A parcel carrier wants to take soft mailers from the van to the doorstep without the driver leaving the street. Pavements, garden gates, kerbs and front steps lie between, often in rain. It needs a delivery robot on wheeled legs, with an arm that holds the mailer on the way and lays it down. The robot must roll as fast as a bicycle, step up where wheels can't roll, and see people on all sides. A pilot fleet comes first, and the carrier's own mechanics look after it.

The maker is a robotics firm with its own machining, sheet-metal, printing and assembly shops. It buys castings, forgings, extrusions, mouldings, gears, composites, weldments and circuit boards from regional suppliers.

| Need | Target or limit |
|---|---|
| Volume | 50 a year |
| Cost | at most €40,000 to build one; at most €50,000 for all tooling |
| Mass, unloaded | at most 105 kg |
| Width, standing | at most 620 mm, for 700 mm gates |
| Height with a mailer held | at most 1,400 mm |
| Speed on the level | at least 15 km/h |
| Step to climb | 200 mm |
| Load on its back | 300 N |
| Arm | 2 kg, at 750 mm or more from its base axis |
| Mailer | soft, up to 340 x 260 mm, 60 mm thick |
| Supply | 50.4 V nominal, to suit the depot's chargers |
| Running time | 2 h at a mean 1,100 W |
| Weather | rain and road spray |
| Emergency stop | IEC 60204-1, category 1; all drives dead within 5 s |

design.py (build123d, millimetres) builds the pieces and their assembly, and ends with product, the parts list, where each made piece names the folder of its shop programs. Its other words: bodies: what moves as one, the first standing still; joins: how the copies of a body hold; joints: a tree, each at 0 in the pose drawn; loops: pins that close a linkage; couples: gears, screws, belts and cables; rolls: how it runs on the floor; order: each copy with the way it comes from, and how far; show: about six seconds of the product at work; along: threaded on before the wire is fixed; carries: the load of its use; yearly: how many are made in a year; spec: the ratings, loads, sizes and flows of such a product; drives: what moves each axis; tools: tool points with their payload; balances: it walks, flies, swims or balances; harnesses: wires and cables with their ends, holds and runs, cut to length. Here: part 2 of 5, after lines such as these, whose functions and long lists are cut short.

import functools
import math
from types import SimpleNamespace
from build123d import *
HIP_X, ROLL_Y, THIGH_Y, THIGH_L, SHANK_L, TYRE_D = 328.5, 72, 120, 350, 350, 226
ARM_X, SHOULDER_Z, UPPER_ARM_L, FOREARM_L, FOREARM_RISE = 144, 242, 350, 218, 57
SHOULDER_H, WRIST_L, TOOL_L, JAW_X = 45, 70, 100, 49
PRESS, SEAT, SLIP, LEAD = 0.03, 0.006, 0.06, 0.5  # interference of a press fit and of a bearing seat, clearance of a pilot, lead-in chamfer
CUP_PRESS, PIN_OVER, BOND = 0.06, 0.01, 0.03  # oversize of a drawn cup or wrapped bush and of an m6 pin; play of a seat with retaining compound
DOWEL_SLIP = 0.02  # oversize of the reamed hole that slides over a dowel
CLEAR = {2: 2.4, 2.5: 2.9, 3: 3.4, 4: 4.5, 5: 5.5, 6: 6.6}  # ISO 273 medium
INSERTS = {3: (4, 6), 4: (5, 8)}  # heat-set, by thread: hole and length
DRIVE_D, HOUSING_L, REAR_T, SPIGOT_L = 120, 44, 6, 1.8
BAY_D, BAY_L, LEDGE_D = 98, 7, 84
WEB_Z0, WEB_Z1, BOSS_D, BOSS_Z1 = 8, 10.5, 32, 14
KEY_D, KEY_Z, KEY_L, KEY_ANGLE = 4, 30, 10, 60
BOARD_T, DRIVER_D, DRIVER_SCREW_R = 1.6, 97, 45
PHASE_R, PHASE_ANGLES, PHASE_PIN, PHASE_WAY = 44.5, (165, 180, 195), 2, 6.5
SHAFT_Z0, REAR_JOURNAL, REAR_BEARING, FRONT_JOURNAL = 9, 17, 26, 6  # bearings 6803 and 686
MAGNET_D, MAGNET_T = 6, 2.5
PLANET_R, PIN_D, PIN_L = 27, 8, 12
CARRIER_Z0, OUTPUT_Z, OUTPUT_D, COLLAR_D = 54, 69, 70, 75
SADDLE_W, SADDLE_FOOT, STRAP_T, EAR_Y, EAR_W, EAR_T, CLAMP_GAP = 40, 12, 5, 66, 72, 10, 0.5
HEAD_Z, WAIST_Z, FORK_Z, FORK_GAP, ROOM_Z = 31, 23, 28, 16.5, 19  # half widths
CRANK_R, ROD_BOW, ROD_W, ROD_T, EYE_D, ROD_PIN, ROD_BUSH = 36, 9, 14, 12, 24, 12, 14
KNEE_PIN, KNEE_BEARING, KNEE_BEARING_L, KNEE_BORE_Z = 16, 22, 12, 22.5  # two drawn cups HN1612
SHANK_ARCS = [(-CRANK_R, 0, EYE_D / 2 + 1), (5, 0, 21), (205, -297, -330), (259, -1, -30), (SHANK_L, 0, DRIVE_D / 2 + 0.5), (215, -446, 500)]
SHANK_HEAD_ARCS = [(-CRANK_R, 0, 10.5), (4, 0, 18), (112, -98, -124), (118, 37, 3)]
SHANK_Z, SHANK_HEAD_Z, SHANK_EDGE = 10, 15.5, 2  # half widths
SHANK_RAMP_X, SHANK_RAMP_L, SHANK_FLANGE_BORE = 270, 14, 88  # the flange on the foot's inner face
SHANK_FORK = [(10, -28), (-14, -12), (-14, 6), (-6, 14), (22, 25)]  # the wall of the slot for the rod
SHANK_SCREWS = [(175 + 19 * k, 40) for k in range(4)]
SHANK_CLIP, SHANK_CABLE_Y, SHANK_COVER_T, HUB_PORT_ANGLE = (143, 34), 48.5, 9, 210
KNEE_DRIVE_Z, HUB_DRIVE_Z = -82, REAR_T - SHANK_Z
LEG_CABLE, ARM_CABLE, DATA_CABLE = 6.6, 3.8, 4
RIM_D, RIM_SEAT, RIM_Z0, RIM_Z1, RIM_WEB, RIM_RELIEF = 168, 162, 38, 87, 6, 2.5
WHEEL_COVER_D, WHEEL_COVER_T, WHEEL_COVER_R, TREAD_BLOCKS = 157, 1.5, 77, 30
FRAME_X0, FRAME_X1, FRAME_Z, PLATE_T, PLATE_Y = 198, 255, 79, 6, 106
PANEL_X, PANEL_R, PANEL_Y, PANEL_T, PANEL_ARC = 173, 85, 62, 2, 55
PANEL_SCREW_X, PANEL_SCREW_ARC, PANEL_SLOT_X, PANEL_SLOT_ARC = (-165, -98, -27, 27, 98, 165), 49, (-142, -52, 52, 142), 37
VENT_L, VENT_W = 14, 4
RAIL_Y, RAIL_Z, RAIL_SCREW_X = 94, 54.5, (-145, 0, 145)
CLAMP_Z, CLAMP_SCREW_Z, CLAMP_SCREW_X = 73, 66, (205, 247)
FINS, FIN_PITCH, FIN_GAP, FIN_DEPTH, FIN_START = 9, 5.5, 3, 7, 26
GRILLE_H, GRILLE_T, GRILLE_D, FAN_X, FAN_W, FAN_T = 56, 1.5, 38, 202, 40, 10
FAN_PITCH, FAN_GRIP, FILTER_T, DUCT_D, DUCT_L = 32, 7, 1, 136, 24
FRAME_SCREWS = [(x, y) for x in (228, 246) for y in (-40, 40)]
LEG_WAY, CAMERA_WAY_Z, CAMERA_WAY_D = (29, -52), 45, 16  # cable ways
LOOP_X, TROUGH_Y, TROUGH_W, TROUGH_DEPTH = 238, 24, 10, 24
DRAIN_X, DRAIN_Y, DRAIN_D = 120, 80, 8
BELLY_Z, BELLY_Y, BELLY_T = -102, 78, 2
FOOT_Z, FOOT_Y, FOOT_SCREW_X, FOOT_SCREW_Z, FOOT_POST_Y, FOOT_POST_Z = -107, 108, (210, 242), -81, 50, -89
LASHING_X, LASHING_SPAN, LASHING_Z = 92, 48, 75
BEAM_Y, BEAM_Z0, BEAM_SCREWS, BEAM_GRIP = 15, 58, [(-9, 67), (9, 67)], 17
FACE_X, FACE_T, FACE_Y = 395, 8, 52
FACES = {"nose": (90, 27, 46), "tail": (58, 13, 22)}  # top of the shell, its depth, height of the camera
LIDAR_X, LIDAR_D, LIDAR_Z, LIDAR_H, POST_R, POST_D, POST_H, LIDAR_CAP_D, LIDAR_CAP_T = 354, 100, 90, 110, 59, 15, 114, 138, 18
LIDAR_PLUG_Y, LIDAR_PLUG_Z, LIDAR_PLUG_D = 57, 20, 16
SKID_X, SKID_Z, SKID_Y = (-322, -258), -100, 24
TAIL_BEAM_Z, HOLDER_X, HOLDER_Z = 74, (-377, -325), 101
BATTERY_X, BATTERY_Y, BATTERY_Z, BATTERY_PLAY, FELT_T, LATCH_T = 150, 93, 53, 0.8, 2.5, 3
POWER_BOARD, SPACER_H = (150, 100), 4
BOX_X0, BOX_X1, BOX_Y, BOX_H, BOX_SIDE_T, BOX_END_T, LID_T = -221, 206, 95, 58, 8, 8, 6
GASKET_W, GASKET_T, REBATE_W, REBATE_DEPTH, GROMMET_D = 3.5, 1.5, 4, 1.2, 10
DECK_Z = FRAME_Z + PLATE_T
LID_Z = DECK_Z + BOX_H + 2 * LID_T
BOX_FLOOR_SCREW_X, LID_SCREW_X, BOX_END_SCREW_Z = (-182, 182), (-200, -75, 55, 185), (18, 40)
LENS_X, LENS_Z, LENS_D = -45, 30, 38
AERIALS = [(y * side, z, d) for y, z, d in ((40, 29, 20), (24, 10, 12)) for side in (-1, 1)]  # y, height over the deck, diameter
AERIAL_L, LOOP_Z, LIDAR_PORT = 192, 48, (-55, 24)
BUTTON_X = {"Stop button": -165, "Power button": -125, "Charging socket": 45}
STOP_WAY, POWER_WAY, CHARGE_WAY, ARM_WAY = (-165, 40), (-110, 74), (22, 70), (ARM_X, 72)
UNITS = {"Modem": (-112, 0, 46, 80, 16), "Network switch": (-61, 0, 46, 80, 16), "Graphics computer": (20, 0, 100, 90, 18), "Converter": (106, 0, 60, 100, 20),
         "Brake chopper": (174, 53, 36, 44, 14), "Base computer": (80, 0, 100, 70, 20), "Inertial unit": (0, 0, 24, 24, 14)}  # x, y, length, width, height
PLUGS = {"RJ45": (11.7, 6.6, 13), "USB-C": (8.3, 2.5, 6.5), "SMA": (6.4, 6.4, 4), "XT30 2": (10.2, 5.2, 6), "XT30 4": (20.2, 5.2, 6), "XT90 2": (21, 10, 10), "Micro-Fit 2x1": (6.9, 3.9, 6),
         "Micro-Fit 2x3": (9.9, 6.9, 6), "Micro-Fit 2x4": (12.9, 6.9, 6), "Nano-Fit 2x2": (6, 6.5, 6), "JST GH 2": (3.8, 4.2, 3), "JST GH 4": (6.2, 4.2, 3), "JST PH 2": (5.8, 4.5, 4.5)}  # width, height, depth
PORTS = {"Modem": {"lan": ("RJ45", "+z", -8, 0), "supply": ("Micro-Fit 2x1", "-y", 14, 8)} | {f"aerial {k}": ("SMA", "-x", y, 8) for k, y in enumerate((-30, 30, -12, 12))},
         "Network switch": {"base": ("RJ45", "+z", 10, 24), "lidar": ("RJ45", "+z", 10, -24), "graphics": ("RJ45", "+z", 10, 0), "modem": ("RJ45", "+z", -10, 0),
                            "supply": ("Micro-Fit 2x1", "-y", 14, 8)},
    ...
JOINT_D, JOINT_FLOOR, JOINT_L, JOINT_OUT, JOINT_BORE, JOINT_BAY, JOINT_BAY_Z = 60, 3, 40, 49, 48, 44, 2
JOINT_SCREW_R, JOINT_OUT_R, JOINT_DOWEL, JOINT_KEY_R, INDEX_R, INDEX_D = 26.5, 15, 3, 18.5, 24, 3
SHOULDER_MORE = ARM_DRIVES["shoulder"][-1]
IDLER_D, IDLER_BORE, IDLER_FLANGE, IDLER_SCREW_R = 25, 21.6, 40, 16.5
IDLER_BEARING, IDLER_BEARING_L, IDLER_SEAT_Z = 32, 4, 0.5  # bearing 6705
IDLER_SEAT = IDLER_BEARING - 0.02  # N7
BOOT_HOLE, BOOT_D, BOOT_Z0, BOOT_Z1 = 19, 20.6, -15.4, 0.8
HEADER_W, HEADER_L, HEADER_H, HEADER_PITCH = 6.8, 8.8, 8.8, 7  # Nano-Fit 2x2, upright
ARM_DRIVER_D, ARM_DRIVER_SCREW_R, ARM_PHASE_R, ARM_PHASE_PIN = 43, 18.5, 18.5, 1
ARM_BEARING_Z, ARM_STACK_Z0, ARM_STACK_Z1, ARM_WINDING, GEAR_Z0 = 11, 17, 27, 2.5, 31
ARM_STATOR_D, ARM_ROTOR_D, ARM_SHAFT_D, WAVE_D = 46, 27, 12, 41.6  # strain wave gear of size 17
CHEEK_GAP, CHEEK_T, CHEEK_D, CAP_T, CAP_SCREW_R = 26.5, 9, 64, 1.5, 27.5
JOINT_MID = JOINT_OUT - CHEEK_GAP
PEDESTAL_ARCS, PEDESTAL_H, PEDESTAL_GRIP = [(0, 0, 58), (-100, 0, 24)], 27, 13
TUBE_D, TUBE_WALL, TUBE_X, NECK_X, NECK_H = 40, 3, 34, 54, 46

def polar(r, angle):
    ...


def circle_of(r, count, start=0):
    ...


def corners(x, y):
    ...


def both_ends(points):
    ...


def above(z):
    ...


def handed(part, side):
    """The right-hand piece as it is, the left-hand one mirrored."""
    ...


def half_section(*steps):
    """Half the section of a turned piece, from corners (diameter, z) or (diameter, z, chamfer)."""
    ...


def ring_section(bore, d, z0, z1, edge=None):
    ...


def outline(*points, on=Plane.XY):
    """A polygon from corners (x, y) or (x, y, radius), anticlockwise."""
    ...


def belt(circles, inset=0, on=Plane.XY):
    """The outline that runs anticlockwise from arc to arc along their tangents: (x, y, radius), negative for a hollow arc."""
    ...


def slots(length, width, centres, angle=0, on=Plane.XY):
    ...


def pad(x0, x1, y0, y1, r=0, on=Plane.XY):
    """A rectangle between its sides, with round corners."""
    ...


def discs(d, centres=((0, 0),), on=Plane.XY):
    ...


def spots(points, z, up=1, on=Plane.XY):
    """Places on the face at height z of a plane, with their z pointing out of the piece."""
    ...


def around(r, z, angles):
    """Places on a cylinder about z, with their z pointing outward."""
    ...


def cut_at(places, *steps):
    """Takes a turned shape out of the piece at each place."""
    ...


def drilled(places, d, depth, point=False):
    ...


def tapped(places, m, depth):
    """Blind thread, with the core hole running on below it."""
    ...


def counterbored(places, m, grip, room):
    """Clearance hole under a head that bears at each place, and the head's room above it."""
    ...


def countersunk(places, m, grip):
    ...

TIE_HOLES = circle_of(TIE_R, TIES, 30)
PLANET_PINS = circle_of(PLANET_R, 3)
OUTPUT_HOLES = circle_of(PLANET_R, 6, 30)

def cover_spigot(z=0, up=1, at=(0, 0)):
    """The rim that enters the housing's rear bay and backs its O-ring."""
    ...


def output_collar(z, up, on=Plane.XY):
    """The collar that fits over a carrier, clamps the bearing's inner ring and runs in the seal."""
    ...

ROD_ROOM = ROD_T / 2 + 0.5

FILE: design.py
def make_rod():
    """In tension under the robot's weight; bowed, to pass the crank's post and the knee's hub"""
    front, back, eye = ROD_W / 2 - ROD_BOW, -ROD_W / 2 - ROD_BOW, EYE_D / 2
    with BuildPart() as rod:
        extrude(belt([(0, 0, eye), (30, back + 30, 30), (THIGH_L - 30, back + 30, 30), (THIGH_L, 0, eye), (THIGH_L - 28, front + 20, -20), (28, front + 20, -20)]), ROD_T / 2, both=True)
        drilled(spots([(0, 0), (THIGH_L, 0)], ROD_T / 2), ROD_BUSH, ROD_T)
    return rod.part


def make_knee_pin():
    with BuildPart() as pin:
        revolve(half_section((0, -FORK_Z - 2), (KNEE_PIN + 5, -FORK_Z - 2, LEAD), (KNEE_PIN + 5, -FORK_Z), (KNEE_PIN - 0.03, -FORK_Z), (KNEE_PIN - 0.03, KNEE_BORE_Z, LEAD), (0, KNEE_BORE_Z)), Axis.Z)
        tapped(spots([(0, 0)], KNEE_BORE_Z), 6, 10)
    return pin.part


def make_shank(side):
    """Its foot is the hub drive's rear cover; a flange on the inner face leads the wheel's overhang into the beam."""
    foot = Pos(SHANK_L, 0, HUB_DRIVE_Z) * Rot(0, 0, HUB_PORT_ANGLE)
    with BuildPart() as shank:
        extrude(belt(SHANK_ARCS), SHANK_HEAD_Z + 1, both=True)
        extrude(outline((-60, -SHANK_Z), (SHANK_RAMP_X, -SHANK_Z, 5), (SHANK_RAMP_X + SHANK_RAMP_L, -SHANK_HEAD_Z, 15), (420, -SHANK_HEAD_Z), (420, SHANK_Z), (-60, SHANK_Z),
                        on=Plane.XZ), 100, both=True, mode=Mode.INTERSECT)
        fillet(shank.edges() - shank.edges().filter_by(Axis.Y) - shank.edges().filter_by(Axis.Z), SHANK_EDGE)
        drilled(spots([(SHANK_L, 0)], -SHANK_HEAD_Z, -1), SHANK_FLANGE_BORE, SHANK_HEAD_Z - SHANK_Z)
        extrude(belt(SHANK_HEAD_ARCS), SHANK_HEAD_Z, both=True)
        with BuildSketch(above(HUB_DRIVE_Z)):
            add(discs(DRIVE_D + 2, [(SHANK_L, 0)]))
            add(outline((270, -70), (420, -70), (420, 70), (312, 70), (312, 10), (270, 10)))
        extrude(amount=2 * SHANK_Z, mode=Mode.SUBTRACT)
        cover_spigot(HUB_DRIVE_Z, at=(SHANK_L, 0))
        extrude(outline(*SHANK_FORK, (-60, 30), (-60, -30)), ROD_ROOM, both=True, mode=Mode.SUBTRACT)
        drilled(spots([(0, 0)], SHANK_HEAD_Z), KNEE_BEARING, 2 * SHANK_HEAD_Z)
        drilled(spots([(-CRANK_R, 0)], SHANK_HEAD_Z), ROD_PIN - PRESS, 2 * SHANK_HEAD_Z)
        tapped([foot * spot for spot in spots(TIE_HOLES, 0)], 4, REAR_T + 1)
        counterbored(spots(SHANK_SCREWS, SHANK_Z - 4), 4, 2 * SHANK_Z, 4)
        drilled(spots([(157, 37)], SHANK_Z), CLEAR[4], 2 * SHANK_Z)
        tapped(spots([SHANK_CLIP], -SHANK_Z, -1), 3, 7)
    return handed(shank.part, side)


def make_shank_cable_cover(side):
    """On the shank's inner face"""
    x0, x1 = SHANK_SCREWS[0][0] - 8, SHANK_SCREWS[-1][0] + 8
    with BuildPart() as cover:
        extrude(pad(x0, x1, 34.5, SHANK_CABLE_Y + 5, 1), -SHANK_COVER_T)
        extrude(pad(SHANK_CABLE_Y - LEG_CABLE / 2, SHANK_CABLE_Y + LEG_CABLE / 2, -LEG_CABLE - 0.4, 5, 3, Plane.YZ), SHANK_L, mode=Mode.SUBTRACT)
        drilled(spots(SHANK_SCREWS, 0), INSERTS[4][0], SHANK_COVER_T)
    return handed(cover.part, side)


def make_rim():
    web, ledge = OUTPUT_Z + RIM_WEB, RIM_Z1 - WHEEL_COVER_T
    with BuildPart() as rim:
        revolve(half_section((0, OUTPUT_Z), (RIM_SEAT - 6, OUTPUT_Z), (RIM_SEAT - 6, RIM_Z0, LEAD), (RIM_SEAT, RIM_Z0, 1), (RIM_SEAT, RIM_Z1 - 4), (RIM_D, RIM_Z1 - 4),
                             (RIM_D, RIM_Z1, LEAD), (RIM_D - 5, RIM_Z1), (RIM_D - 5, ledge), (2 * WHEEL_COVER_R - 7, ledge), (2 * WHEEL_COVER_R - 7, web), (0, web)), Axis.Z)
        revolve(ring_section(COLLAR_D, 2 * WHEEL_COVER_R - 7, OUTPUT_Z, OUTPUT_Z + RIM_RELIEF), Axis.Z, mode=Mode.SUBTRACT)
        output_collar(OUTPUT_Z, -1)
        countersunk(spots(OUTPUT_HOLES, web), 6, RIM_WEB)
        drilled(spots(PLANET_PINS, web), PIN_D + 0.1, RIM_WEB)
        tapped(spots(circle_of(WHEEL_COVER_R, 6), ledge), 3, 8)
    return rim.part


def make_tyre():
    """Airless: a ring of pockets, open to the inner side, gives it its spring."""
    r, seat, mid = TYRE_D / 2, RIM_SEAT / 2, (RIM_Z0 + RIM_Z1) / 2
    with BuildPart() as tyre:
        revolve(outline((seat, RIM_Z0), (r, RIM_Z0, 20), (r, RIM_Z1, 20), (RIM_D / 2, RIM_Z1), (RIM_D / 2, RIM_Z1 - 4), (seat, RIM_Z1 - 4), on=Plane.XZ), Axis.Z)
        with BuildPart(mode=Mode.PRIVATE) as groove:
            extrude(outline((r - 2.5, 3), (r + 1, 3), (r + 1, 23), (r - 13, 23), (r - 4.5, 13), on=Plane.XZ), 2, both=True)
        shoulders = [Rot(0, 0, (k + flip / 360) * 360 / TREAD_BLOCKS) * Pos(0, 0, mid) * Rot(flip, 0, 0) for k in range(TREAD_BLOCKS) for flip in (0, 180)]
        add([groove.part.moved(place) for place in shoulders], mode=Mode.SUBTRACT)
        cut_at(spots(circle_of(seat + 14, TREAD_BLOCKS), RIM_Z0, -1), (0, 0), (12, 0), (10, -38), (0, -38))
    return tyre.part


def make_wheel_cover():
    with BuildPart() as cover:
        with BuildSketch():
            Circle(WHEEL_COVER_D / 2)
            add(discs(8.4, circle_of(WHEEL_COVER_R, 6)))
            add(discs(CLEAR[3], circle_of(WHEEL_COVER_R, 6) + OUTPUT_HOLES), mode=Mode.SUBTRACT)
        extrude(amount=WHEEL_COVER_T)
    return cover.part


def clip_eye(cable):
    """The middle of a P-clip's eye, from its screw."""
    return 0, cable / 2 + 5, cable / 2 + 1


def make_cable_clip(cable):
    _, y, z = clip_eye(cable)
    with BuildPart() as clip:
        with BuildSketch(Plane.YZ):
            add(discs(cable + 2, [(y, z)]))
            add(pad(-4, y, 0, 1.5))
            add(discs(cable, [(y, z)]), mode=Mode.SUBTRACT)
        extrude(amount=4, both=True)
        drilled(spots([(0, 0)], 1.5), CLEAR[3], 1.5)
    return clip.part


# ---------------------------------------------------------------- Trunk

CLAMP_L, GRILLE_Y = FRAME_X1 - PANEL_X, PANEL_Y + PANEL_R
GRILLE_SCREWS = [(y, z) for y in (-24, 24) for z in (4.5, CLAMP_L - 4.5)]
CLAMP_SCREWS = [(y, x - PANEL_X) for y in (-CLAMP_SCREW_Z, CLAMP_SCREW_Z) for x in CLAMP_SCREW_X]
FAN_SCREWS = [(y, FAN_X - PANEL_X + z) for y, z in corners(FAN_PITCH / 2, FAN_PITCH / 2)[:2]]
CLAMP_GRIP = 28
PLATE_SCREWS = both_ends(FRAME_SCREWS)
RAIL_SCREWS = [(x, side * (RAIL_Y + PLATE_Y) / 2) for side in (1, -1) for x in RAIL_SCREW_X]
RUNNER_SCREWS = [(BATTERY_X - 8, y) for y in (-45, 45)]
LASHING_SCREW_X = [end * LASHING_X + k * LASHING_SPAN / 2 for end in (1, -1) for k in (1, -1)]
FACE_SCREWS = [(FACE_X + FACE_T / 2, y) for y in (-9, 9)]
BEAM_TIP_SCREWS = {end: [(FACE_X + FACE_T / 2 - 0.5, side * y) for side in (1, -1)] for end, y in (("nose", 32), ("tail", 9))}
POSTS = [(LIDAR_X + x, y) for x, y in circle_of(POST_R, 3, 60)]
LIDAR_SCREWS = circle_of(32, 4, 45)
HOLDER_SCREWS = [(x, 0) for x in (-362, -338)]
SKID_SCREWS = [(x, 0) for x in (-308, -288)]
CAMERA_SCREW_PITCH = 45
SOCKET_PEGS = [(20 + x, -44.9) for x in (-2.36, 2.36)] + [(-24, 44.9)]
BATTERY_PORT, BATTERY_SWITCH_PORT, BATTERY_CHARGE_PORT = (Plane((x, BATTERY_Y, z), (1, 0, 0), (0, 1, 0)) for x, z in ((0, 10), (-120, 30), (CHARGE_WAY[0], 26)))
POWER_BOARD_HOLES = corners(POWER_BOARD[0] / 2 - 5, POWER_BOARD[1] / 2 - 5)


def unit_screws(name):
    x, y, _, width, _ = UNITS[name]
    return [(x, y + side * (width / 2 + 5)) for side in (1, -1)]


def panel_spots(xs, arc, r=PANEL_R):
    """Places on the left side panel's arc."""
    return [Pos(x, PANEL_Y, 0) * Rot(arc - 90, 0, 0) * Pos(0, 0, r) for x in xs]


def make_bulkhead():
    """Cradles both roll drives of one end."""
    side = ROLL_Y - CLAMP_GAP
    with BuildPart() as bulkhead:
        with BuildSketch(Plane.YZ.offset(FRAME_X0)):
            add(pad(-side, side, FOOT_POST_Z, FRAME_Z))
            add(pad(-FOOT_POST_Y - 6, FOOT_POST_Y + 6, -120, -FRAME_Z, 6), mode=Mode.SUBTRACT)
            add(discs(DRIVE_D, [(-ROLL_Y, 0), (ROLL_Y, 0)]), mode=Mode.SUBTRACT)
            add(discs(CAMERA_WAY_D, [(0, CAMERA_WAY_Z)]), mode=Mode.SUBTRACT)
            add(discs(GROMMET_D, [LEG_WAY, (-LEG_WAY[0], LEG_WAY[1])]), mode=Mode.SUBTRACT)
        extrude(amount=FRAME_X1 - FRAME_X0)
        extrude(slots(100, TROUGH_W, [(FRAME_X0, y) for y in (-TROUGH_Y, TROUGH_Y)], on=above(FRAME_Z)), -TROUGH_DEPTH, mode=Mode.SUBTRACT)
        counterbored(spots(BEAM_SCREWS, FRAME_X1 - BEAM_GRIP, -1, Plane.YZ), 6, BEAM_GRIP, FRAME_X1 - FRAME_X0)
        for up in (1, -1):
            tapped(spots(FRAME_SCREWS, up * FRAME_Z, up), 5, 12)
            tapped(spots([(x, z) for x in CLAMP_SCREW_X for z in (-CLAMP_SCREW_Z, CLAMP_SCREW_Z)], up * side, up, Plane.XZ), 6, 14)
            drilled(spots([(FRAME_X1 - OUTPUT_Z + KEY_Z, 0)], up * (ROLL_Y - DRIVE_D / 2 + 1), up, Plane.XZ), KEY_D, KEY_L / 2 + 2, point=True)
            tapped(spots([(x, FOOT_SCREW_Z) for x in FOOT_SCREW_X], up * side, up, Plane.XZ), 5, 10)
    return bulkhead.part


def make_roll_clamp():
    """Finned half shell; x outward from the roll axis, z along it. Its fan draws through a filter and blows along the drive into the trunk, and the air leaves by the side panels' vents."""
    centre, face = [(PANEL_Y - ROLL_Y, 0)], GRILLE_Y - ROLL_Y
    with BuildPart() as clamp:
        with BuildSketch() as section:
            add(discs(2 * PANEL_R, centre))
            add(outline((face - 12, -GRILLE_H / 2 - 6), (face, -GRILLE_H / 2), (face, GRILLE_H / 2), (face - 12, GRILLE_H / 2 + 6)))
            add(pad(CLAMP_GAP, face, -CLAMP_Z, CLAMP_Z), mode=Mode.INTERSECT)
            fillet([v for v in section.vertices() if GRILLE_H / 2 + 1 < abs(v.Y) < GRILLE_H / 2 + 6], 9)
            Circle(DRIVE_D / 2, mode=Mode.SUBTRACT)
        extrude(amount=CLAMP_L)
        for k in range(FINS):
            z = FIN_START + k * FIN_PITCH
            with BuildSketch(above(z)):
                add(pad(0, PANEL_R, -PANEL_R, PANEL_R))
                add(discs(2 * (PANEL_R - FIN_DEPTH), centre), mode=Mode.SUBTRACT)
            extrude(amount=FIN_GAP, mode=Mode.SUBTRACT)
        with BuildSketch(Plane.YZ.offset(face)):
            with Locations((0, FAN_X - PANEL_X)):
                RectangleRounded(FAN_W + 0.4, FAN_W + 0.4, 3.5)
        extrude(amount=-FAN_T - FILTER_T, mode=Mode.SUBTRACT)
        extrude(discs(FAN_W - 4, [(0, FAN_X - PANEL_X)], Plane.YZ), face, mode=Mode.SUBTRACT)
        extrude(discs(DUCT_D), DUCT_L, mode=Mode.SUBTRACT)
        extrude(slots(20, 7, [(face - FILTER_T - 12.5, 0)]), FAN_X - PANEL_X - FAN_W / 2 + 1, mode=Mode.SUBTRACT)  # for the fan's lead
        drilled(spots(FAN_SCREWS, face - FAN_T - FILTER_T, on=Plane.YZ), 3, FAN_T)
        drilled([Pos(*centre[0]) * spot for spot in around(PANEL_R, 12, (-46, -34, 34, 46))], 3, 3, point=True)
        counterbored(spots(CLAMP_SCREWS, CLAMP_GRIP, on=Plane.YZ), 6, CLAMP_GRIP, 40)
        tapped(spots(GRILLE_SCREWS, face, on=Plane.YZ), 3, 8)
    return clamp.part


def make_fan_grille():
    with BuildPart() as grille:
        with BuildSketch():
            add(pad(-GRILLE_H / 2, GRILLE_H / 2, 0.5, CLAMP_L - 0.5, 3))
            for k in range(-3, 4):
                x = k * GRILLE_D / 7
                chord = round(math.sqrt(GRILLE_D ** 2 - 4 * x ** 2))
                count = 2 if k % 2 else 3
                step = (chord + 1.5) / count
                add(slots(step - 1.5, 3.2, [((n - (count - 1) / 2) * step, FAN_X - PANEL_X + x) for n in range(count)]), mode=Mode.SUBTRACT)
            add(discs(CLEAR[3], GRILLE_SCREWS), mode=Mode.SUBTRACT)
        extrude(amount=GRILLE_T)
    return grille.part


def make_fan():
    with BuildPart() as fan:
        with BuildSketch():
            RectangleRounded(FAN_W, FAN_W, 4)
            Circle(FAN_W / 2 - 1, mode=Mode.SUBTRACT)
            Circle(9)
            with PolarLocations(14, 7):
                Rectangle(12, 3, rotation=20)
        extrude(amount=FAN_T)
        counterbored(spots(corners(FAN_PITCH / 2, FAN_PITCH / 2), FAN_GRIP), 3, FAN_GRIP, FAN_T)
    return fan.part


def make_rail():
    """Extruded; drawn as the upper left one"""
    with BuildPart() as rail:
        with BuildSketch(Plane.YZ):
            add(discs(2 * (PANEL_R - PANEL_T), [(PANEL_Y, 0)]))
            add(outline((RAIL_Y, 66), (108, RAIL_Z), (121, RAIL_Z), (121, FRAME_Z), (RAIL_Y, FRAME_Z)), mode=Mode.INTERSECT)
            add(pad(RAIL_Y, PLATE_Y, 68, FRAME_Z))
        extrude(amount=PANEL_X - 0.5, both=True)
        tapped(spots(RAIL_SCREWS[:3], FRAME_Z), 4, 8)
        tapped(panel_spots(PANEL_SCREW_X, PANEL_SCREW_ARC, PANEL_R - PANEL_T), 3, 7)
        tapped(spots([(x, LASHING_Z) for x in (*PANEL_SCREW_X, *LASHING_SCREW_X)], -PLATE_Y, -1, Plane.XZ), 3, 8)
    return rail.part


def make_deck():
    with BuildPart() as deck:
        with BuildSketch():
            RectangleRounded(2 * FRAME_X1, 2 * PLATE_Y, 8)
            add(discs(CLEAR[5], PLATE_SCREWS), mode=Mode.SUBTRACT)
            add(discs(CLEAR[4], RAIL_SCREWS + both_ends(RUNNER_SCREWS) + wall_screws(BOX_FLOOR_SCREW_X)), mode=Mode.SUBTRACT)
            add(discs(GROMMET_D, [STOP_WAY, POWER_WAY, CHARGE_WAY, (LOOP_X, TROUGH_Y), (LOOP_X, -TROUGH_Y)]), mode=Mode.SUBTRACT)
        extrude(amount=PLATE_T)
        drilled(spots(deck_threads(), PLATE_T), 3, PLATE_T)
    return deck.part


def deck_threads():
    return [spot for name in UNITS for spot in unit_screws(name)] + [(-x, y) for x, y in unit_screws("Base computer")]


def make_floor():
    """Its tongues steady the nose and the tail."""
    quarter = [(FACE_X + FACE_T, BEAM_Y), (FRAME_X1, BEAM_Y, 8), (FRAME_X1, FOOT_POST_Y - 1, 3), (FRAME_X0 - 1, FOOT_POST_Y - 1, 1), (FRAME_X0 - 1, PLATE_Y - 1, 3)]
    half = quarter + [(-x, *rest) for x, *rest in reversed(quarter)]
    with BuildPart() as floor:
        with BuildSketch():
            add(outline(*half, *[(-x, -y, *r) for x, y, *r in half]))
            add(discs(CLEAR[5], PLATE_SCREWS), mode=Mode.SUBTRACT)
            add(discs(CLEAR[4], RAIL_SCREWS + both_ends(RUNNER_SCREWS)), mode=Mode.SUBTRACT)
            add(discs(DRAIN_D, corners(DRAIN_X, DRAIN_Y)), mode=Mode.SUBTRACT)
        extrude(amount=PLATE_T)
        drilled(spots(both_ends(FACE_SCREWS), PLATE_T), CLEAR[4], PLATE_T)
        drilled(spots(POWER_BOARD_HOLES, PLATE_T), 3, PLATE_T)
        drilled(spots(SKID_SCREWS, PLATE_T), 4, PLATE_T)
    return floor.part


def make_side_panel():
    with BuildPart() as panel:
        with BuildSketch(Plane.YZ):
            add(discs(2 * PANEL_R, [(PANEL_Y, 0)]))
            add(discs(2 * (PANEL_R - PANEL_T), [(PANEL_Y, 0)]), mode=Mode.SUBTRACT)
            with Locations((PANEL_Y, 0)):
                add(outline((0, 0), polar(3 * PANEL_R, -PANEL_ARC), polar(3 * PANEL_R, PANEL_ARC)), mode=Mode.INTERSECT)
        extrude(amount=PANEL_X - 0.5, both=True)
        vent = extrude(slots(VENT_L, VENT_W, [(0, 0)], 90), 2 * PANEL_T, both=True, mode=Mode.PRIVATE)
        for up in (1, -1):
            drilled(panel_spots(PANEL_SCREW_X, up * PANEL_SCREW_ARC), CLEAR[3], 2 * PANEL_T)
            add([vent.moved(place) for place in panel_spots(PANEL_SLOT_X, up * PANEL_SLOT_ARC)], mode=Mode.SUBTRACT)
    return panel.part


BELLY_TOP, BELLY_KNEE, BELLY_BEND_R = -71, -89, 3


def make_belly_guard():
    with BuildPart() as guard:
        with BuildSketch(Plane.YZ):
            inside = outline((-PLATE_Y, 0), (-PLATE_Y, BELLY_KNEE, BELLY_BEND_R), (-BELLY_Y, BELLY_Z, BELLY_BEND_R), (BELLY_Y, BELLY_Z, BELLY_BEND_R),
                             (PLATE_Y, BELLY_KNEE, BELLY_BEND_R), (PLATE_Y, 0))
            offset(inside, BELLY_T, mode=Mode.ADD)
            add(inside, mode=Mode.SUBTRACT)
            add(pad(-150, 150, BELLY_TOP, 10), mode=Mode.SUBTRACT)
        extrude(amount=PANEL_X - 0.5, both=True)
        extrude(discs(CLEAR[3], [(x, -LASHING_Z) for x in PANEL_SCREW_X], Plane.XZ), 150, both=True, mode=Mode.SUBTRACT)
    return guard.part


def make_lashing_eye():
    x = LASHING_SPAN / 2
    with BuildPart() as eye:
        with BuildSketch():
            add(belt([(-x, 0, 3.8), (-10, -4, -10), (10, -4, -10), (x, 0, 3.8), (11, -3, 14), (-11, -3, 14)]))
            add(discs(CLEAR[3], [(-x, 0), (x, 0)]), mode=Mode.SUBTRACT)
        extrude(amount=2)
    return eye.part


def make_rest_foot():
    """The trunk lies on four of these when the legs fold; z outward from the bulkhead."""
    half, depth, mid = (FRAME_X1 - FRAME_X0) / 2, FOOT_Y - ROLL_Y, sum(FOOT_SCREW_X) / 2
    with BuildPart() as foot:
        extrude(pad(-half, half, FOOT_Z, -CLAMP_Z - 0.5, 4), depth)
        chamfer(foot.edges().group_by(Axis.Z)[-1], 2)
        counterbored(spots([(x - mid, FOOT_SCREW_Z) for x in FOOT_SCREW_X], 27), 5, 27, depth)
        extrude(pad(4 - half, half - 4, FOOT_Z + 5, FOOT_POST_Z - 1, 3), depth - 5, mode=Mode.SUBTRACT)
    return foot.part


def make_tail_skid():
    x0, x1 = SKID_X
    with BuildPart() as skid:
        extrude(outline((x0, -DECK_Z), (x0 + 4, SKID_Z, 3), (x0 + 30, SKID_Z, 10), (x1, -DECK_Z - 3), (x1, -DECK_Z), on=Plane.XZ), SKID_Y, both=True)
        counterbored(spots(SKID_SCREWS, -DECK_Z - 6, -1), 4, 6, 12)
    return skid.part


def make_nose_beam():
    """Carries the lidar and the top of the nose."""
    with BuildPart() as beam:
        with BuildSketch(above(FRAME_Z)):
            add(belt([(FRAME_X1 - 5, 0, BEAM_Y), (290, -BEAM_Y - 25, -25), (LIDAR_X, 0, 50), (*POSTS[2], 10), (FACE_X + 20, 0, 45), (*POSTS[0], 10), (LIDAR_X, 0, 50), (290, BEAM_Y + 25, -25)]))
            add(pad(FRAME_X1, FACE_X + FACE_T, -80, 80), mode=Mode.INTERSECT)
        extrude(amount=LIDAR_Z - FRAME_Z)
        extrude(outline((FRAME_X1, -BEAM_Y), (288, -BEAM_Y, 8), (288, BEAM_Y, 8), (FRAME_X1, BEAM_Y), on=above(BEAM_Z0)), FRAME_Z - BEAM_Z0)
        tapped(spots(BEAM_SCREWS, FRAME_X1, -1, Plane.YZ), 6, 15)
        counterbored(spots(POSTS, FRAME_Z + 5, -1), 5, 10, 5)
        counterbored([Pos(LIDAR_X, 0) * spot for spot in spots(LIDAR_SCREWS, FRAME_Z + 5, -1)], 4, 10, 5)
        counterbored(spots(BEAM_TIP_SCREWS["nose"], LIDAR_Z - 4), 3, 10, 4)
    return beam.part


def make_tail_beam():
    with BuildPart() as beam:
        extrude(outline((FRAME_X1, BEAM_Z0), (FACE_X + FACE_T, BEAM_Z0), (FACE_X + FACE_T, BEAM_Z0 + 5), (FACE_X - 6, BEAM_Z0 + 5, 7), (FACE_X - 17, TAIL_BEAM_Z),
                        (FRAME_X1, TAIL_BEAM_Z), on=Plane.XZ), BEAM_Y, both=True)
        tapped(spots(BEAM_SCREWS, FRAME_X1, -1, Plane.YZ), 6, 15)
        tapped(spots([(-x, y) for x, y in HOLDER_SCREWS], TAIL_BEAM_Z), 4, 10)
        drilled(spots(BEAM_TIP_SCREWS["tail"], BEAM_Z0 + 5), CLEAR[3], 5)
    return beam.part


def shell_screws(end):
    return [(y, z) for y in (-38, 38) for z in (-55, FACES[end][2] - 24)]


def make_face_plate(end):
    """Back wall of the nose or tail; x across, y up, z outward."""
    top, camera = FRAME_Z if end == "nose" else BEAM_Z0, FACES[end][2]
    with BuildPart() as plate:
        with BuildSketch():
            add(pad(-FACE_Y, FACE_Y, -FRAME_Z, top, 14))
            add(discs(16, [(0, camera)]), mode=Mode.SUBTRACT)
            add(pad(-26, 26, -58, camera - 24, 8), mode=Mode.SUBTRACT)
        extrude(amount=FACE_T)
        countersunk(spots(shell_screws(end), 0, -1), 3, FACE_T)
        drilled(spots([(side * CAMERA_SCREW_PITCH / 2, camera) for side in (1, -1)], FACE_T), CLEAR[3], FACE_T)
        tapped(spots([(y, FACE_T / 2) for _, y in FACE_SCREWS], FRAME_Z, 1, Plane.XZ), 4, 12)
        tapped(spots([(y, x - FACE_X) for x, y in BEAM_TIP_SCREWS[end]], -top, -1, Plane.XZ), 3, 9)
    return plate.part


def make_face_shell(end):
    top, depth, camera = FACES[end]
    sections = lambda wall: [pad(inset + wall - FACE_Y, FACE_Y - inset - wall, low + wall, high - wall, 16 - wall, above(z)) for z, inset, low, high in
                             ((0, 0, -88, top), (0.4 * depth, 0.5, -88, top - 8), (depth - wall, 8, -76, camera + 18))]
    with BuildPart() as shell:
        loft(sections(0), ruled=True)
        loft(sections(2.5), ruled=True, mode=Mode.SUBTRACT)
        extrude(discs(9, shell_screws(end)), depth - 1)
        extrude(slots(73, 21, [(0, camera)], on=above(depth)), -4, mode=Mode.SUBTRACT)
        extrude(slots(44, 3, [(0, -20 - 8 * k) for k in range(5)], on=above(depth)), -1, mode=Mode.SUBTRACT)
        drilled(spots(shell_screws(end), 0, -1), INSERTS[3][0], 9)
    return shell.part


def make_depth_camera(end):
    depth = FACES[end][1] + 2
    with BuildPart() as camera:
        extrude(slots(72, 20, [(0, 0)]), depth)
        chamfer(camera.edges().group_by(Axis.Z)[-1], 1)
        drilled(spots([(-25, 0), (-8, 0), (8, 0), (25, 0)], depth), 9, 1)
        drilled(spots([(side * CAMERA_SCREW_PITCH / 2, 0) for side in (1, -1)], 0, -1), 3, 6)
        plug_room("USB-C", -Plane.XY)
    return camera.part


def make_lidar():
    with BuildPart() as lidar:
        revolve(half_section((0, 0), (LIDAR_D, 0, 1), (LIDAR_D, 30, 1), (LIDAR_D - 4, 32), (LIDAR_D - 4, 40), (0, 40)), Axis.Z)
        extrude(discs(LIDAR_PLUG_D, [(0, LIDAR_PLUG_Z)], Plane.XZ), LIDAR_PLUG_Y + 6)
        extrude(discs(10, [(-LIDAR_PLUG_Y, LIDAR_PLUG_Z)], Plane.YZ), -LIDAR_PLUG_D)
        drilled(spots(LIDAR_SCREWS, 0, -1), 4, 8)
    return lidar.part


def make_lidar_window():
    with BuildPart() as window:
        revolve(half_section((0, 40), (LIDAR_D - 5, 40), (LIDAR_D - 9, LIDAR_H - 6), (LIDAR_D - 6, LIDAR_H - 6), (LIDAR_D - 6, LIDAR_H, 2), (0, LIDAR_H)), Axis.Z)
    return window.part


def make_lidar_post():
    with BuildPart() as post:
        revolve(half_section((0, 0), (POST_D, 0, LEAD), (POST_D, POST_H, LEAD), (0, POST_H)), Axis.Z)
        tapped(spots([(0, 0)], POST_H) + spots([(0, 0)], 0, -1), 5, 12)
    return post.part


def make_lidar_cap():
    with BuildPart() as cap:
        revolve(half_section((LIDAR_D, 0, LEAD), (LIDAR_CAP_D, 0, 1), (LIDAR_CAP_D, LIDAR_CAP_T), (0, LIDAR_CAP_T), (0, LIDAR_CAP_T - 3), (LIDAR_D, LIDAR_CAP_T - 3)), Axis.Z)
        fillet(cap.edges().filter_by(GeomType.CIRCLE).group_by(Axis.Z)[-1], 4)
        counterbored(spots(circle_of(POST_R, 3, 60), 10), 5, 10, LIDAR_CAP_T)
    return cap.part


def make_battery():
    """Cased pack with its sockets and two lipped grips in the left face. It is charged in place, and slides out on that side for service"""
    grips = [(-75, 20), (75, 20)]
    with BuildPart() as battery:
        extrude(pad(-BATTERY_X, BATTERY_X, -BATTERY_Z, BATTERY_Z, 3, Plane.XZ), BATTERY_Y, both=True)
        chamfer(battery.edges().group_by(Axis.Y)[0], 2)
        extrude(pad(22 - BATTERY_X, BATTERY_X - 22, 5 - BATTERY_Z, BATTERY_Z - 5, 10, Plane.XZ), BATTERY_Y + 30)
        extrude(slots(80, 26, grips, on=BATTERY_PORT), -25, mode=Mode.SUBTRACT)
        extrude(slots(80, 44, grips, on=BATTERY_PORT.offset(-4)), -21, mode=Mode.SUBTRACT)
        plug_room("JST PH 2", BATTERY_SWITCH_PORT)
        plug_room("XT30 2", BATTERY_CHARGE_PORT)
        plug_room("XT90 2", BATTERY_PORT)
        extrude(discs(4.5, [(-5.45, 0), (5.45, 0)], BATTERY_PORT), -10)
    return battery.part


LEDGE_X, LEDGE_Z = BATTERY_X + BATTERY_PLAY, -BATTERY_Z - FELT_T
RUNNER_SECTION = [(BATTERY_X - 14, -FRAME_Z), (BATTERY_X - 2, -FRAME_Z), (BATTERY_X - 2, -BATTERY_Z - 8), (BATTERY_X + 10, -BATTERY_Z - 8), (BATTERY_X + 10, -BATTERY_Z + 14),
                  (LEDGE_X, -BATTERY_Z + 14), (LEDGE_X, LEDGE_Z), (BATTERY_X - 14, LEDGE_Z)]
LATCH_SCREW, RUNNER_WAYS = (BATTERY_X + 5, 6 - BATTERY_Z), [(y, -70) for y in (-60, -29, -10, 10, 29, 60)]
RUNNER_CLIPS = {y: spots([(y, 10 - BATTERY_Z)], BATTERY_X + 10, on=Plane.YZ)[0] for y in (-63, -38, 38, 63)}


def make_battery_runner():
    """Extruded; the battery slides on the felt of four of these, and the leg cables pass through the lower ones"""
    with BuildPart() as runner:
        extrude(outline(*RUNNER_SECTION, on=Plane.XZ), BATTERY_Y, both=True)
        tapped(spots(RUNNER_SCREWS, -FRAME_Z, -1), 4, 12)
        drilled(spots(RUNNER_WAYS, BATTERY_X - 2, on=Plane.YZ), 14, 12)
        tapped(RUNNER_CLIPS.values(), 3, 5.5)
        for side in (1, -1):
            tapped(spots([LATCH_SCREW], side * BATTERY_Y, side, Plane.XZ), 4, 10)
    return runner.part


def make_battery_latch():
    """Bars the battery's way out"""
    with BuildPart() as latch:
        with BuildSketch():
            add(pad(-16, 6, -BATTERY_Z, BATTERY_Z, 3))
            add(discs(CLEAR[4], [(0, LATCH_SCREW[1]), (0, -LATCH_SCREW[1])]), mode=Mode.SUBTRACT)
        extrude(amount=LATCH_T)
    return latch.part


def make_power_board():
    """Bare board"""
    with BuildPart() as board:
        with BuildSketch():
            Rectangle(*POWER_BOARD)
            add(discs(3.2, POWER_BOARD_HOLES), mode=Mode.SUBTRACT)
            add(discs(3, SOCKET_PEGS), mode=Mode.SUBTRACT)
        extrude(amount=BOARD_T)
    return board.part

def port_of(name, port):
    """The plug of a unit's port, and the frame of its mouth, with z pointing out."""
    (plug, face, u, v), (_, _, length, width, height) = PORTS[name][port], UNITS[name]
    sign = int(face[0] + "1")
    at, row, out = {"x": ((sign * length / 2, u, v), (0, 1, 0), (sign, 0, 0)), "y": ((u, sign * width / 2, v), (1, 0, 0), (0, sign, 0)), "z": ((u, v, height), (1, 0, 0), (0, 0, 1))}[face[1]]
    return plug, Plane(at, row, out)


def plug_room(plug, mouth):
    width, height, depth = PLUGS[plug]
    extrude(pad(-width / 2 - 0.1, width / 2 + 0.1, -height / 2 - 0.1, height / 2 + 0.1, on=mouth), -depth, mode=Mode.SUBTRACT)


def make_unit(name):
    """A cased electronic unit on a base plate with two ears"""
    _, _, length, width, height = UNITS[name]
    with BuildPart() as unit:
        extrude(pad(-length / 2, length / 2, -width / 2, width / 2, 3), height)
        extrude(slots(width + 20, 12, [(0, 0)], 90), 2)
        drilled(spots([(0, side * (width / 2 + 5)) for side in (1, -1)], 2), CLEAR[3], 2)
        for port in PORTS[name]:
            plug_room(*port_of(name, port))
    return unit.part


def make_grommet(cable, hole=GROMMET_D):
    with BuildPart() as grommet:
        revolve(half_section((cable, -6), (hole + 0.4, -6, LEAD), (hole + 0.4, 0), (hole + 4, 0), (hole + 4, 2, LEAD), (cable, 2)), Axis.Z)
    return grommet.part


# ---------------------------------------------------------------- Enclosure

CAMERA_SCREWS = [(LENS_X + x, LENS_Z + z) for x, z in corners(48, 12)]


def wall_screws(xs):
    return [(x, side * (BOX_Y - BOX_SIDE_T / 2)) for side in (1, -1) for x in xs]


def make_side_wall(side):
    """Walls, lid frame and arm pedestal are bedded in sealant. x along the trunk, y up from the deck; the left one takes the two buttons and the charging socket."""
    x0, x1 = BOX_X0 + BOX_END_T, BOX_X1 - BOX_END_T
    with BuildPart() as wall:
        with BuildSketch():
            add(pad(x0, x1, 0, BOX_H))
            add(discs(LENS_D + 0.4, [(LENS_X, LENS_Z)]), mode=Mode.SUBTRACT)
            if side == "left":
                add(discs(16.2, [(x, LENS_Z) for x in BUTTON_X.values()]), mode=Mode.SUBTRACT)  # IEC 60947-5-1, 16 mm
        extrude(amount=BOX_SIDE_T)
        drilled(spots(CAMERA_SCREWS, BOX_SIDE_T), 3, BOX_SIDE_T)
        drilled(spots([(x, z) for x in (x0 + 4, x1 - 4) for z in BOX_END_SCREW_Z], *((0, -1) if side == "left" else (BOX_SIDE_T, 1))), CLEAR[3], 1, point=True)
        tapped(spots([(x, BOX_SIDE_T / 2) for x in BOX_FLOOR_SCREW_X], 0, 1, Plane.XZ), 4, 12)
        tapped(spots([(x, BOX_SIDE_T / 2) for x in LID_SCREW_X], -BOX_H, -1, Plane.XZ), 4, 10)
        for x, up in ((x0, -1), (x1, 1)):
            tapped(spots([(z, BOX_SIDE_T / 2) for z in BOX_END_SCREW_Z], x, up, Plane.YZ), 3, 10)
    return wall.part


def make_end_wall(end):
    """x across the trunk, y up from the deck, z outward."""
    with BuildPart() as wall:
        with BuildSketch():
            add(pad(-BOX_Y, BOX_Y, 0, BOX_H))
            if end == "front":
                add(discs(GROMMET_D, [(-TROUGH_Y, LOOP_Z), (TROUGH_Y, LOOP_Z)]), mode=Mode.SUBTRACT)
        extrude(amount=BOX_END_T)
        drilled(spots([(y, z) for z, y in wall_screws(BOX_END_SCREW_Z)], BOX_END_T), CLEAR[3], BOX_END_T)
        if end == "front":
            drilled(spots([LIDAR_PORT], BOX_END_T), 16, BOX_END_T)  # M16 x 1.5, EN 60423
        else:
            drilled(spots([aerial[:2] for aerial in AERIALS], BOX_END_T), 8, BOX_END_T)
    return wall.part


def lid_opening(grown=0, on=Plane.XY):
    return pad(BOX_X0 + 10 - grown, BOX_X1 - 10 + grown, 12 - BOX_Y - grown, BOX_Y - 12 + grown, 6 + grown, on)


def make_lid_frame():
    """The lid shuts on its metal, and squeezes the gasket in the rebate by a fifth; the screws stand outside the seal."""
    with BuildPart() as frame:
        with BuildSketch():
            add(pad(BOX_X0, BOX_X1, -BOX_Y, BOX_Y, 2))
            add(lid_opening(), mode=Mode.SUBTRACT)
        extrude(amount=LID_T)
        extrude(lid_opening(REBATE_W, above(LID_T)), -REBATE_DEPTH, mode=Mode.SUBTRACT)
        drilled(spots(wall_screws(LID_SCREW_X), LID_T), CLEAR[4], LID_T)
    return frame.part


def make_lid_gasket():
    with BuildPart() as gasket:
        with BuildSketch():
            add(lid_opening(REBATE_W - 0.2))
            add(lid_opening(REBATE_W - 0.2 - GASKET_W), mode=Mode.SUBTRACT)
        extrude(amount=GASKET_T)
    return gasket.part


def make_lid():
    with BuildPart() as lid:
        with BuildSketch():
            add(pad(BOX_X0, BOX_X1, -BOX_Y, BOX_Y, 2))
            add(discs(GROMMET_D, [ARM_WAY]), mode=Mode.SUBTRACT)
            add(discs(JOINT_D + 0.5, [(ARM_X, 0)]), mode=Mode.SUBTRACT)
        extrude(amount=LID_T)
        drilled([Pos(ARM_X, 0) * spot for spot in spots(PEDESTAL_SCREWS, LID_T)], 6, LID_T)
        drilled(spots(wall_screws(LID_SCREW_X), LID_T), CLEAR[4], LID_T)
    return lid.part


def make_side_camera():
    """Fisheye camera on its mounting bar; z outward from the wall's inner face."""
    with BuildPart() as camera:
        extrude(pad(-53, 53, -21, 21, 3), -2)
        extrude(pad(-16, 16, -16, 16, 3), -12)
        revolve(half_section((0, 0), (LENS_D, 0), (LENS_D, BOX_SIDE_T + 5, 1.5), (24, BOX_SIDE_T + 5), (22, BOX_SIDE_T + 2), (14, BOX_SIDE_T + 5), (0, BOX_SIDE_T + 6)), Axis.Z)
        drilled(spots(corners(48, 12), 0), CLEAR[3], 2)
    return camera.part


def make_aerial(d):
    with BuildPart() as aerial:
        revolve(half_section((0, -BOX_END_T - 3), (8, -BOX_END_T - 3), (8, 0), (d - 2, 0), (d - 2, 10, 1), (d - 5, 10), (d - 5, 14), (d, 14, 1), (d, 26, 0.5), (d - 2, 27),
                             (d, 28, 0.5), (d - 1, AERIAL_L, 2.5), (0, AERIAL_L)), Axis.Z)
    return aerial.part


def make_aerial_holder():
    x0, x1 = HOLDER_X
    with BuildPart() as holder:
        extrude(outline((x0, TAIL_BEAM_Z), (x1, TAIL_BEAM_Z), (x1, HOLDER_Z, 2), (x0 + 7, HOLDER_Z, 2), on=Plane.XZ), 33, both=True)
        extrude(discs(12.6, [(y, DECK_Z + z) for y, z, _ in AERIALS[2:]], Plane.YZ), x0, mode=Mode.SUBTRACT)
        extrude(slots(20, 8, [(y, HOLDER_Z) for y, _, _ in AERIALS[2:]], 90, Plane.YZ), x0, mode=Mode.SUBTRACT)
        extrude(pad(x0 + 9, x1 - 4, -13, 13, 3, above(TAIL_BEAM_Z + 4)), 40, mode=Mode.SUBTRACT)
        drilled(spots(HOLDER_SCREWS, TAIL_BEAM_Z + 4), CLEAR[4], 4)
    return holder.part


def make_gland():
    with BuildPart() as gland:
        revolve(half_section((DATA_CABLE, -8), (16, -8), (16, 0), (18, 0), (18, 30, 3), (DATA_CABLE, 30)), Axis.Z)
        for z, height in ((0, 4), (10, 12)):
            with BuildSketch(above(z)):
                RegularPolygon(10, 6, major_radius=False)
                Circle(8, mode=Mode.SUBTRACT)
            extrude(amount=height)
    return gland.part


def make_stop_button():
    """Latching mushroom button with two opening contacts"""
    with BuildPart() as button:
        revolve(half_section((0, -30), (15, -30), (15, -14), (16, -14), (16, 0), (22, 0), (22, 6), (14, 6), (14, 11), (30, 11, 1), (30, 20, 4), (0, 20)), Axis.Z)
    return button.part


def make_power_button():
    """Turns the battery's outlet on and off"""
    with BuildPart() as button:
        revolve(half_section((0, -20), (15, -20), (15, -14), (16, -14), (16, 0), (19, 0), (19, 2, 1), (12, 2), (12, 2.5), (0, 2.5)), Axis.Z)
    return button.part


def make_charging_socket():
    """With its cap on"""
    with BuildPart() as socket:
        revolve(half_section((0, -16), (15, -16), (15, -14), (16, -14), (16, 0), (22, 0), (22, 3), (20, 3), (20, 11, 1), (0, 11)), Axis.Z)
    return socket.part


# ---------------------------------------------------------------- Arm joint

JOINT_SCREWS = circle_of(JOINT_SCREW_R, 6, 30)
JOINT_OUTPUT = circle_of(JOINT_OUT_R, 6)
ARM_DRIVER_HOLES = circle_of(ARM_DRIVER_SCREW_R, 2, 90)
ARM_PHASES = [polar(ARM_PHASE_R, angle) for angle in PHASE_ANGLES]
CAP_SCREWS = circle_of(CAP_SCREW_R, 8, 15)
IDLER_SCREWS = circle_of(IDLER_SCREW_R, 3, 60)
CHEEK_Z = CHEEK_GAP + CHEEK_T
BACK_Z, MOUTH_Z = -JOINT_MID - JOINT_FLOOR, JOINT_L - JOINT_MID
JOINT_DOWELS, JOINT_KEY = circle_of(JOINT_OUT_R, 2, 90), polar(JOINT_KEY_R, 225)


def make_bearing_plate(more=0):
    """A cup that holds stator, bearing and driver as one cartridge, which slides out for repair: a dowel keys it, and the gear's pilot shuts it in."""
    rim, boss = GEAR_Z0 + more - 0.05, ARM_BEARING_Z + 5
    with BuildPart() as plate:
        revolve(half_section((14, WEB_Z0), (31, WEB_Z0), (31, BAY_L), (JOINT_BORE - SLIP, BAY_L, 0.3), (JOINT_BORE - SLIP, rim), (ARM_STATOR_D, rim), (ARM_STATOR_D, ARM_STACK_Z0),
                             (ARM_STATOR_D - 3, ARM_STACK_Z0), (ARM_STATOR_D - 3, BOSS_Z1), (22, BOSS_Z1), (22, boss), (16 + BOND, boss, 0.3), (16 + BOND, ARM_BEARING_Z),
                             (14, ARM_BEARING_Z)), Axis.Z)
        drilled(spots(ARM_DRIVER_HOLES, BAY_L, -1), 2, BOSS_Z1 - BAY_L)
        drilled(spots(ARM_PHASES, BAY_L, -1), CLEAR[2.5], BOSS_Z1 - BAY_L)
        drilled(spots([JOINT_KEY], BAY_L, -1), JOINT_DOWEL, BOSS_Z1 - BAY_L)
    return plate.part


def make_arm_stator(more=0):
    with BuildPart() as stator:
        revolve(ring_section(ARM_ROTOR_D + 1, ARM_STATOR_D - SLIP, ARM_STACK_Z0, ARM_STACK_Z1 + more), Axis.Z)
        revolve(ring_section(ARM_ROTOR_D + 3, ARM_STATOR_D - 4, ARM_STACK_Z0 - ARM_WINDING, ARM_STACK_Z1 + more + ARM_WINDING, 1), Axis.Z)
        extrude(discs(ARM_PHASE_PIN, ARM_PHASES, above(BAY_L - 3)), ARM_STACK_Z0 - BAY_L + 3)
    return stator.part


def make_arm_shaft(more=0):
    """Austenitic, and with the encoder's magnet ahead of the bearing, so that no iron shorts the field."""
    collar, gear = ARM_BEARING_Z + 5, GEAR_Z0 + more
    with BuildPart() as shaft:
        revolve(half_section((MAGNET_D + 0.1, SHAFT_Z0), (8 + SEAT, SHAFT_Z0, 0.3), (8 + SEAT, collar), (10, collar), (10, collar + 0.3), (14, collar + 0.3), (14, ARM_STACK_Z0),
                             (ARM_SHAFT_D - SLIP, ARM_STACK_Z0), (ARM_SHAFT_D - SLIP, gear + 1, LEAD), (8 + PRESS, gear + 1), (8 + PRESS, gear + 8, LEAD), (0, gear + 8),
                             (0, SHAFT_Z0 + MAGNET_T), (MAGNET_D + 0.1, SHAFT_Z0 + MAGNET_T)), Axis.Z)
    return shaft.part


def make_circular_spline():
    """Fixed part of the strain wave gear, with the outer race of its crossed rollers."""
    with BuildPart() as spline:
        revolve(half_section((WAVE_D + 1.6, GEAR_Z0), (JOINT_BORE - SLIP, GEAR_Z0, LEAD), (JOINT_BORE - SLIP, JOINT_L), (JOINT_D, JOINT_L), (JOINT_D, JOINT_OUT - 1, 0.3), (44, JOINT_OUT - 1),
                             (44, JOINT_L + 1), (WAVE_D + 1.6, JOINT_L + 1)), Axis.Z)
        counterbored(spots(JOINT_SCREWS, JOINT_L + 5), 2.5, 5, 4)
    return spline.part


def make_flexspline():
    """Output of the strain wave gear: the cup and the inner race."""
    bore, cup = WAVE_D + 0.1, WAVE_D + 1.4
    with BuildPart() as spline:
        revolve(half_section((bore, GEAR_Z0), (cup, GEAR_Z0), (cup, JOINT_L + 1.1), (43.9, JOINT_L + 1.1), (43.9, JOINT_OUT, 0.3), (0, JOINT_OUT), (0, JOINT_L), (bore, JOINT_L)), Axis.Z)
        drilled(spots(JOINT_OUTPUT, JOINT_OUT), 4, 7.5)
        drilled(spots(JOINT_DOWELS, JOINT_OUT), JOINT_DOWEL, 5)
    return spline.part


def make_arm_driver():
    with BuildPart() as board:
        extrude(discs(ARM_DRIVER_D), BOARD_T)
        drilled(spots(ARM_DRIVER_HOLES, BOARD_T), 2.2, BOARD_T)
        drilled(spots(ARM_PHASES, BOARD_T), ARM_PHASE_PIN + 0.2, BOARD_T)
        drilled(spots([(JOINT_KEY[0], -JOINT_KEY[1])], BOARD_T), JOINT_DOWEL + 0.2, BOARD_T)
    return board.part


def make_axial_socket():
    """Upright Nano-Fit 2x2 header; two stand on each driver and face the hollow idler pin."""
    with BuildPart() as socket:
        extrude(pad(-HEADER_L / 2, HEADER_L / 2, -HEADER_W / 2, HEADER_W / 2), HEADER_H)
        plug_room("Nano-Fit 2x2", Plane((0, 0, HEADER_H), (0, 1, 0), (0, 0, 1)))
    return socket.part


def make_cable_boot():
    """Snaps into a joint's floor over both plugs, and seals round their cables. An unused hole is stopped with sealant."""
    with BuildPart() as boot:
        revolve(half_section((0, BOOT_Z0), (BOOT_D - 0.8, BOOT_Z0, 1), (BOOT_D, BOOT_Z1), (BOOT_HOLE, BOOT_Z1), (BOOT_HOLE, JOINT_BAY_Z), (BOOT_HOLE + 0.8, JOINT_BAY_Z + 0.3),
                             (BOOT_HOLE - 0.4, JOINT_BAY_Z + 1), (BOOT_HOLE - 2, JOINT_BAY_Z + 1), (BOOT_HOLE - 2.8, BOOT_Z0 + 2), (0, BOOT_Z0 + 2)), Axis.Z)
        drilled(spots(circle_of(HEADER_PITCH / 2, 2, 90), BOOT_Z0, -1), ARM_CABLE, 2)
    return boot.part


def joint_bore(at=Pos(0, 0, -JOINT_MID), idler=True, more=0):
    """Seats for one joint's cartridge, gear and idler bearing."""
    mouth, relief = JOINT_L + more, IDLER_BEARING - 2
    cut_at([at], (0, -JOINT_FLOOR), (BOOT_HOLE, -JOINT_FLOOR), (BOOT_HOLE, JOINT_BAY_Z), (JOINT_BAY, JOINT_BAY_Z), (JOINT_BAY, BAY_L), (JOINT_BORE, BAY_L), (JOINT_BORE, mouth - LEAD),
           (JOINT_BORE + 2 * LEAD, mouth), (0, mouth))
    tapped([at * spot for spot in spots(JOINT_SCREWS, mouth)], 2.5, 6.5)
    drilled([at * Pos(*JOINT_KEY, JOINT_BAY_Z)], JOINT_DOWEL + 0.1, 3.2, point=True)
    if idler:
        cut_at([at], (0, -JOINT_FLOOR), (IDLER_SEAT, -JOINT_FLOOR), (IDLER_SEAT, IDLER_SEAT_Z), (relief, IDLER_SEAT_Z), (relief, BOOT_Z1), (0, BOOT_Z1))
        drilled([at * spot for spot in spots([(-INDEX_R, 0)], -JOINT_FLOOR, -1)], INDEX_D, 2.5, point=True)


# ---------------------------------------------------------------- Arm links and gripper

def output_cheek(at, capped=True):
    """Recess and bolt holes of the cheek on a joint's output; z outward from the joint's middle."""
    drilled([at * Pos(0, 0, CHEEK_Z + 1)], 46, 6)
    drilled([at * spot for spot in spots(JOINT_OUTPUT, CHEEK_Z)], CLEAR[4], CHEEK_T)
    drilled([at * spot for spot in spots(JOINT_DOWELS, CHEEK_Z)], JOINT_DOWEL + DOWEL_SLIP, CHEEK_T)
    if capped:
        tapped([at * spot for spot in spots(CAP_SCREWS, CHEEK_Z + 0.5)], 2.5, 6)


def idler_cheek(at):
    """A rod through the index hole drops into the housing's when the joint is at zero."""
    drilled([at * Pos(0, 0, CHEEK_Z + 1)], IDLER_D + 1, CHEEK_T + 1)
    drilled([at * Pos(-INDEX_R, 0, CHEEK_Z + 1)], INDEX_D + 0.1, CHEEK_T + 1)
    tapped([at * spot for spot in spots(IDLER_SCREWS, CHEEK_Z + 0.5)], 2.5, 6)


def make_idler_pin():
    """Hollow. It finds its place in the housing's sealed bearing before its screws clamp it to the cheek, so that it doesn't fight the gear's bearing"""
    tip = JOINT_MID - IDLER_SEAT_Z + 0.3
    with BuildPart() as pin:
        revolve(half_section((IDLER_BORE, tip), (IDLER_D - 0.01, tip, 0.3), (IDLER_D - 0.01, CHEEK_Z), (IDLER_FLANGE, CHEEK_Z), (IDLER_FLANGE, CHEEK_Z + CAP_T, LEAD),
                             (IDLER_BORE, CHEEK_Z + CAP_T, LEAD)), Axis.Z)
        drilled(spots(IDLER_SCREWS, CHEEK_Z + CAP_T), CLEAR[2.5], CAP_T)
    return pin.part


def make_joint_cap():
    with BuildPart() as cap:
        with BuildSketch():
            Circle(CHEEK_D / 2 - 1)
            add(discs(CLEAR[2.5], CAP_SCREWS), mode=Mode.SUBTRACT)
        extrude(amount=CAP_T)
    return cap.part


PEDESTAL_SCREWS = circle_of(38, 4, 45)
BASE_JOINT_Z = SHOULDER_Z - SHOULDER_H - JOINT_OUT - LID_Z


def make_pedestal():
    """Also the base joint's housing; z up from the lid."""
    with BuildPart() as pedestal:
        extrude(belt(PEDESTAL_ARCS), 3)
        loft([belt(PEDESTAL_ARCS, on=above(3)), belt([(0, 0, 47), (-62, 0, 19)], on=above(15)), belt([(0, 0, 34), (-30, 0, 15)], on=above(PEDESTAL_H))])
        extrude(discs(JOINT_D, on=above(BASE_JOINT_Z - JOINT_FLOOR)), JOINT_FLOOR + JOINT_L)
        joint_bore(Pos(0, 0, BASE_JOINT_Z), idler=False)
        counterbored(spots(PEDESTAL_SCREWS, PEDESTAL_GRIP), 6, PEDESTAL_GRIP, PEDESTAL_H)
    return pedestal.part


def make_shoulder_yoke():
    """x forward, y up, z along the shoulder's axis toward its output."""
    wider, face = Pos(0, 0, SHOULDER_MORE / 2), CHEEK_Z + SHOULDER_MORE / 2
    with BuildPart() as yoke:
        extrude(outline((-JOINT_D / 2 - 0.5, -SHOULDER_H + 8), (JOINT_D / 2 + 0.5, -SHOULDER_H + 8), (CHEEK_D / 2, -12), (CHEEK_D / 2, 0), (-CHEEK_D / 2, 0), (-CHEEK_D / 2, -12)), face, both=True)
        extrude(discs(CHEEK_D), face, both=True)
        extrude(discs(JOINT_D, on=Plane.XZ.offset(SHOULDER_H)), -8)
        extrude(pad(-40, 40, -JOINT_D / 2 - 1, 40), face - CHEEK_T, both=True, mode=Mode.SUBTRACT)
        output_cheek(wider, capped=False)
        idler_cheek(Rot(180, 0, 0) * wider)
        counterbored(spots(JOINT_OUTPUT, SHOULDER_H - 4, -1, Plane.XZ), 4, 4, 12)
        drilled(spots(JOINT_DOWELS, SHOULDER_H, 1, Plane.XZ), JOINT_DOWEL + DOWEL_SLIP, 6, point=True)
        drilled(spots(circle_of(CAP_SCREW_R, 12), face), 3, 3, point=True)
        drilled(spots([(x, -SHOULDER_H + 12.5) for x in (-24, -8, 8, 24)], face), 5.5, 3)
    return yoke.part


TUBE_SCREWS = [Rot(angle, 0, 0) * Pos(TUBE_X + 8, NECK_H / 2, 0) * Rot(-90, 0, 0) for angle in (0, 180)]


def make_knuckle(more=0):
    """Housing of the elbow, or the wider one of the shoulder, with a socket for the upper arm's tube."""
    with BuildPart() as knuckle:
        with BuildSketch(above(BACK_Z - more / 2)) as plan:
            Circle(JOINT_D / 2)
            add(pad(0, NECK_X, -NECK_H / 2, NECK_H / 2))
            fillet([v for v in plan.vertices() if 5 < v.X < JOINT_D / 2], 12)
        extrude(amount=MOUTH_Z - BACK_Z + more)
        neck = Pos(0, 0, TUBE_Z) * Rot(0, 90, 0)
        cut_at([neck], (TUBE_D + 4, NECK_X), (66 + more, NECK_X - 16), (90, NECK_X - 16), (90, NECK_X))
        drilled([neck * Pos(0, 0, NECK_X)], TUBE_D + 0.1, NECK_X - TUBE_X)
        joint_bore(Pos(0, 0, -JOINT_MID - more / 2), more=more)
        drilled([Pos(0, 0, TUBE_Z) * spot for spot in TUBE_SCREWS], CLEAR[3], 5)
    return knuckle.part


TUBE_Z = (BACK_Z + MOUTH_Z) / 2
STRIP_SCREWS = [(UPPER_ARM_L / 2 + k * 60, 8) for k in (-1, 1)]
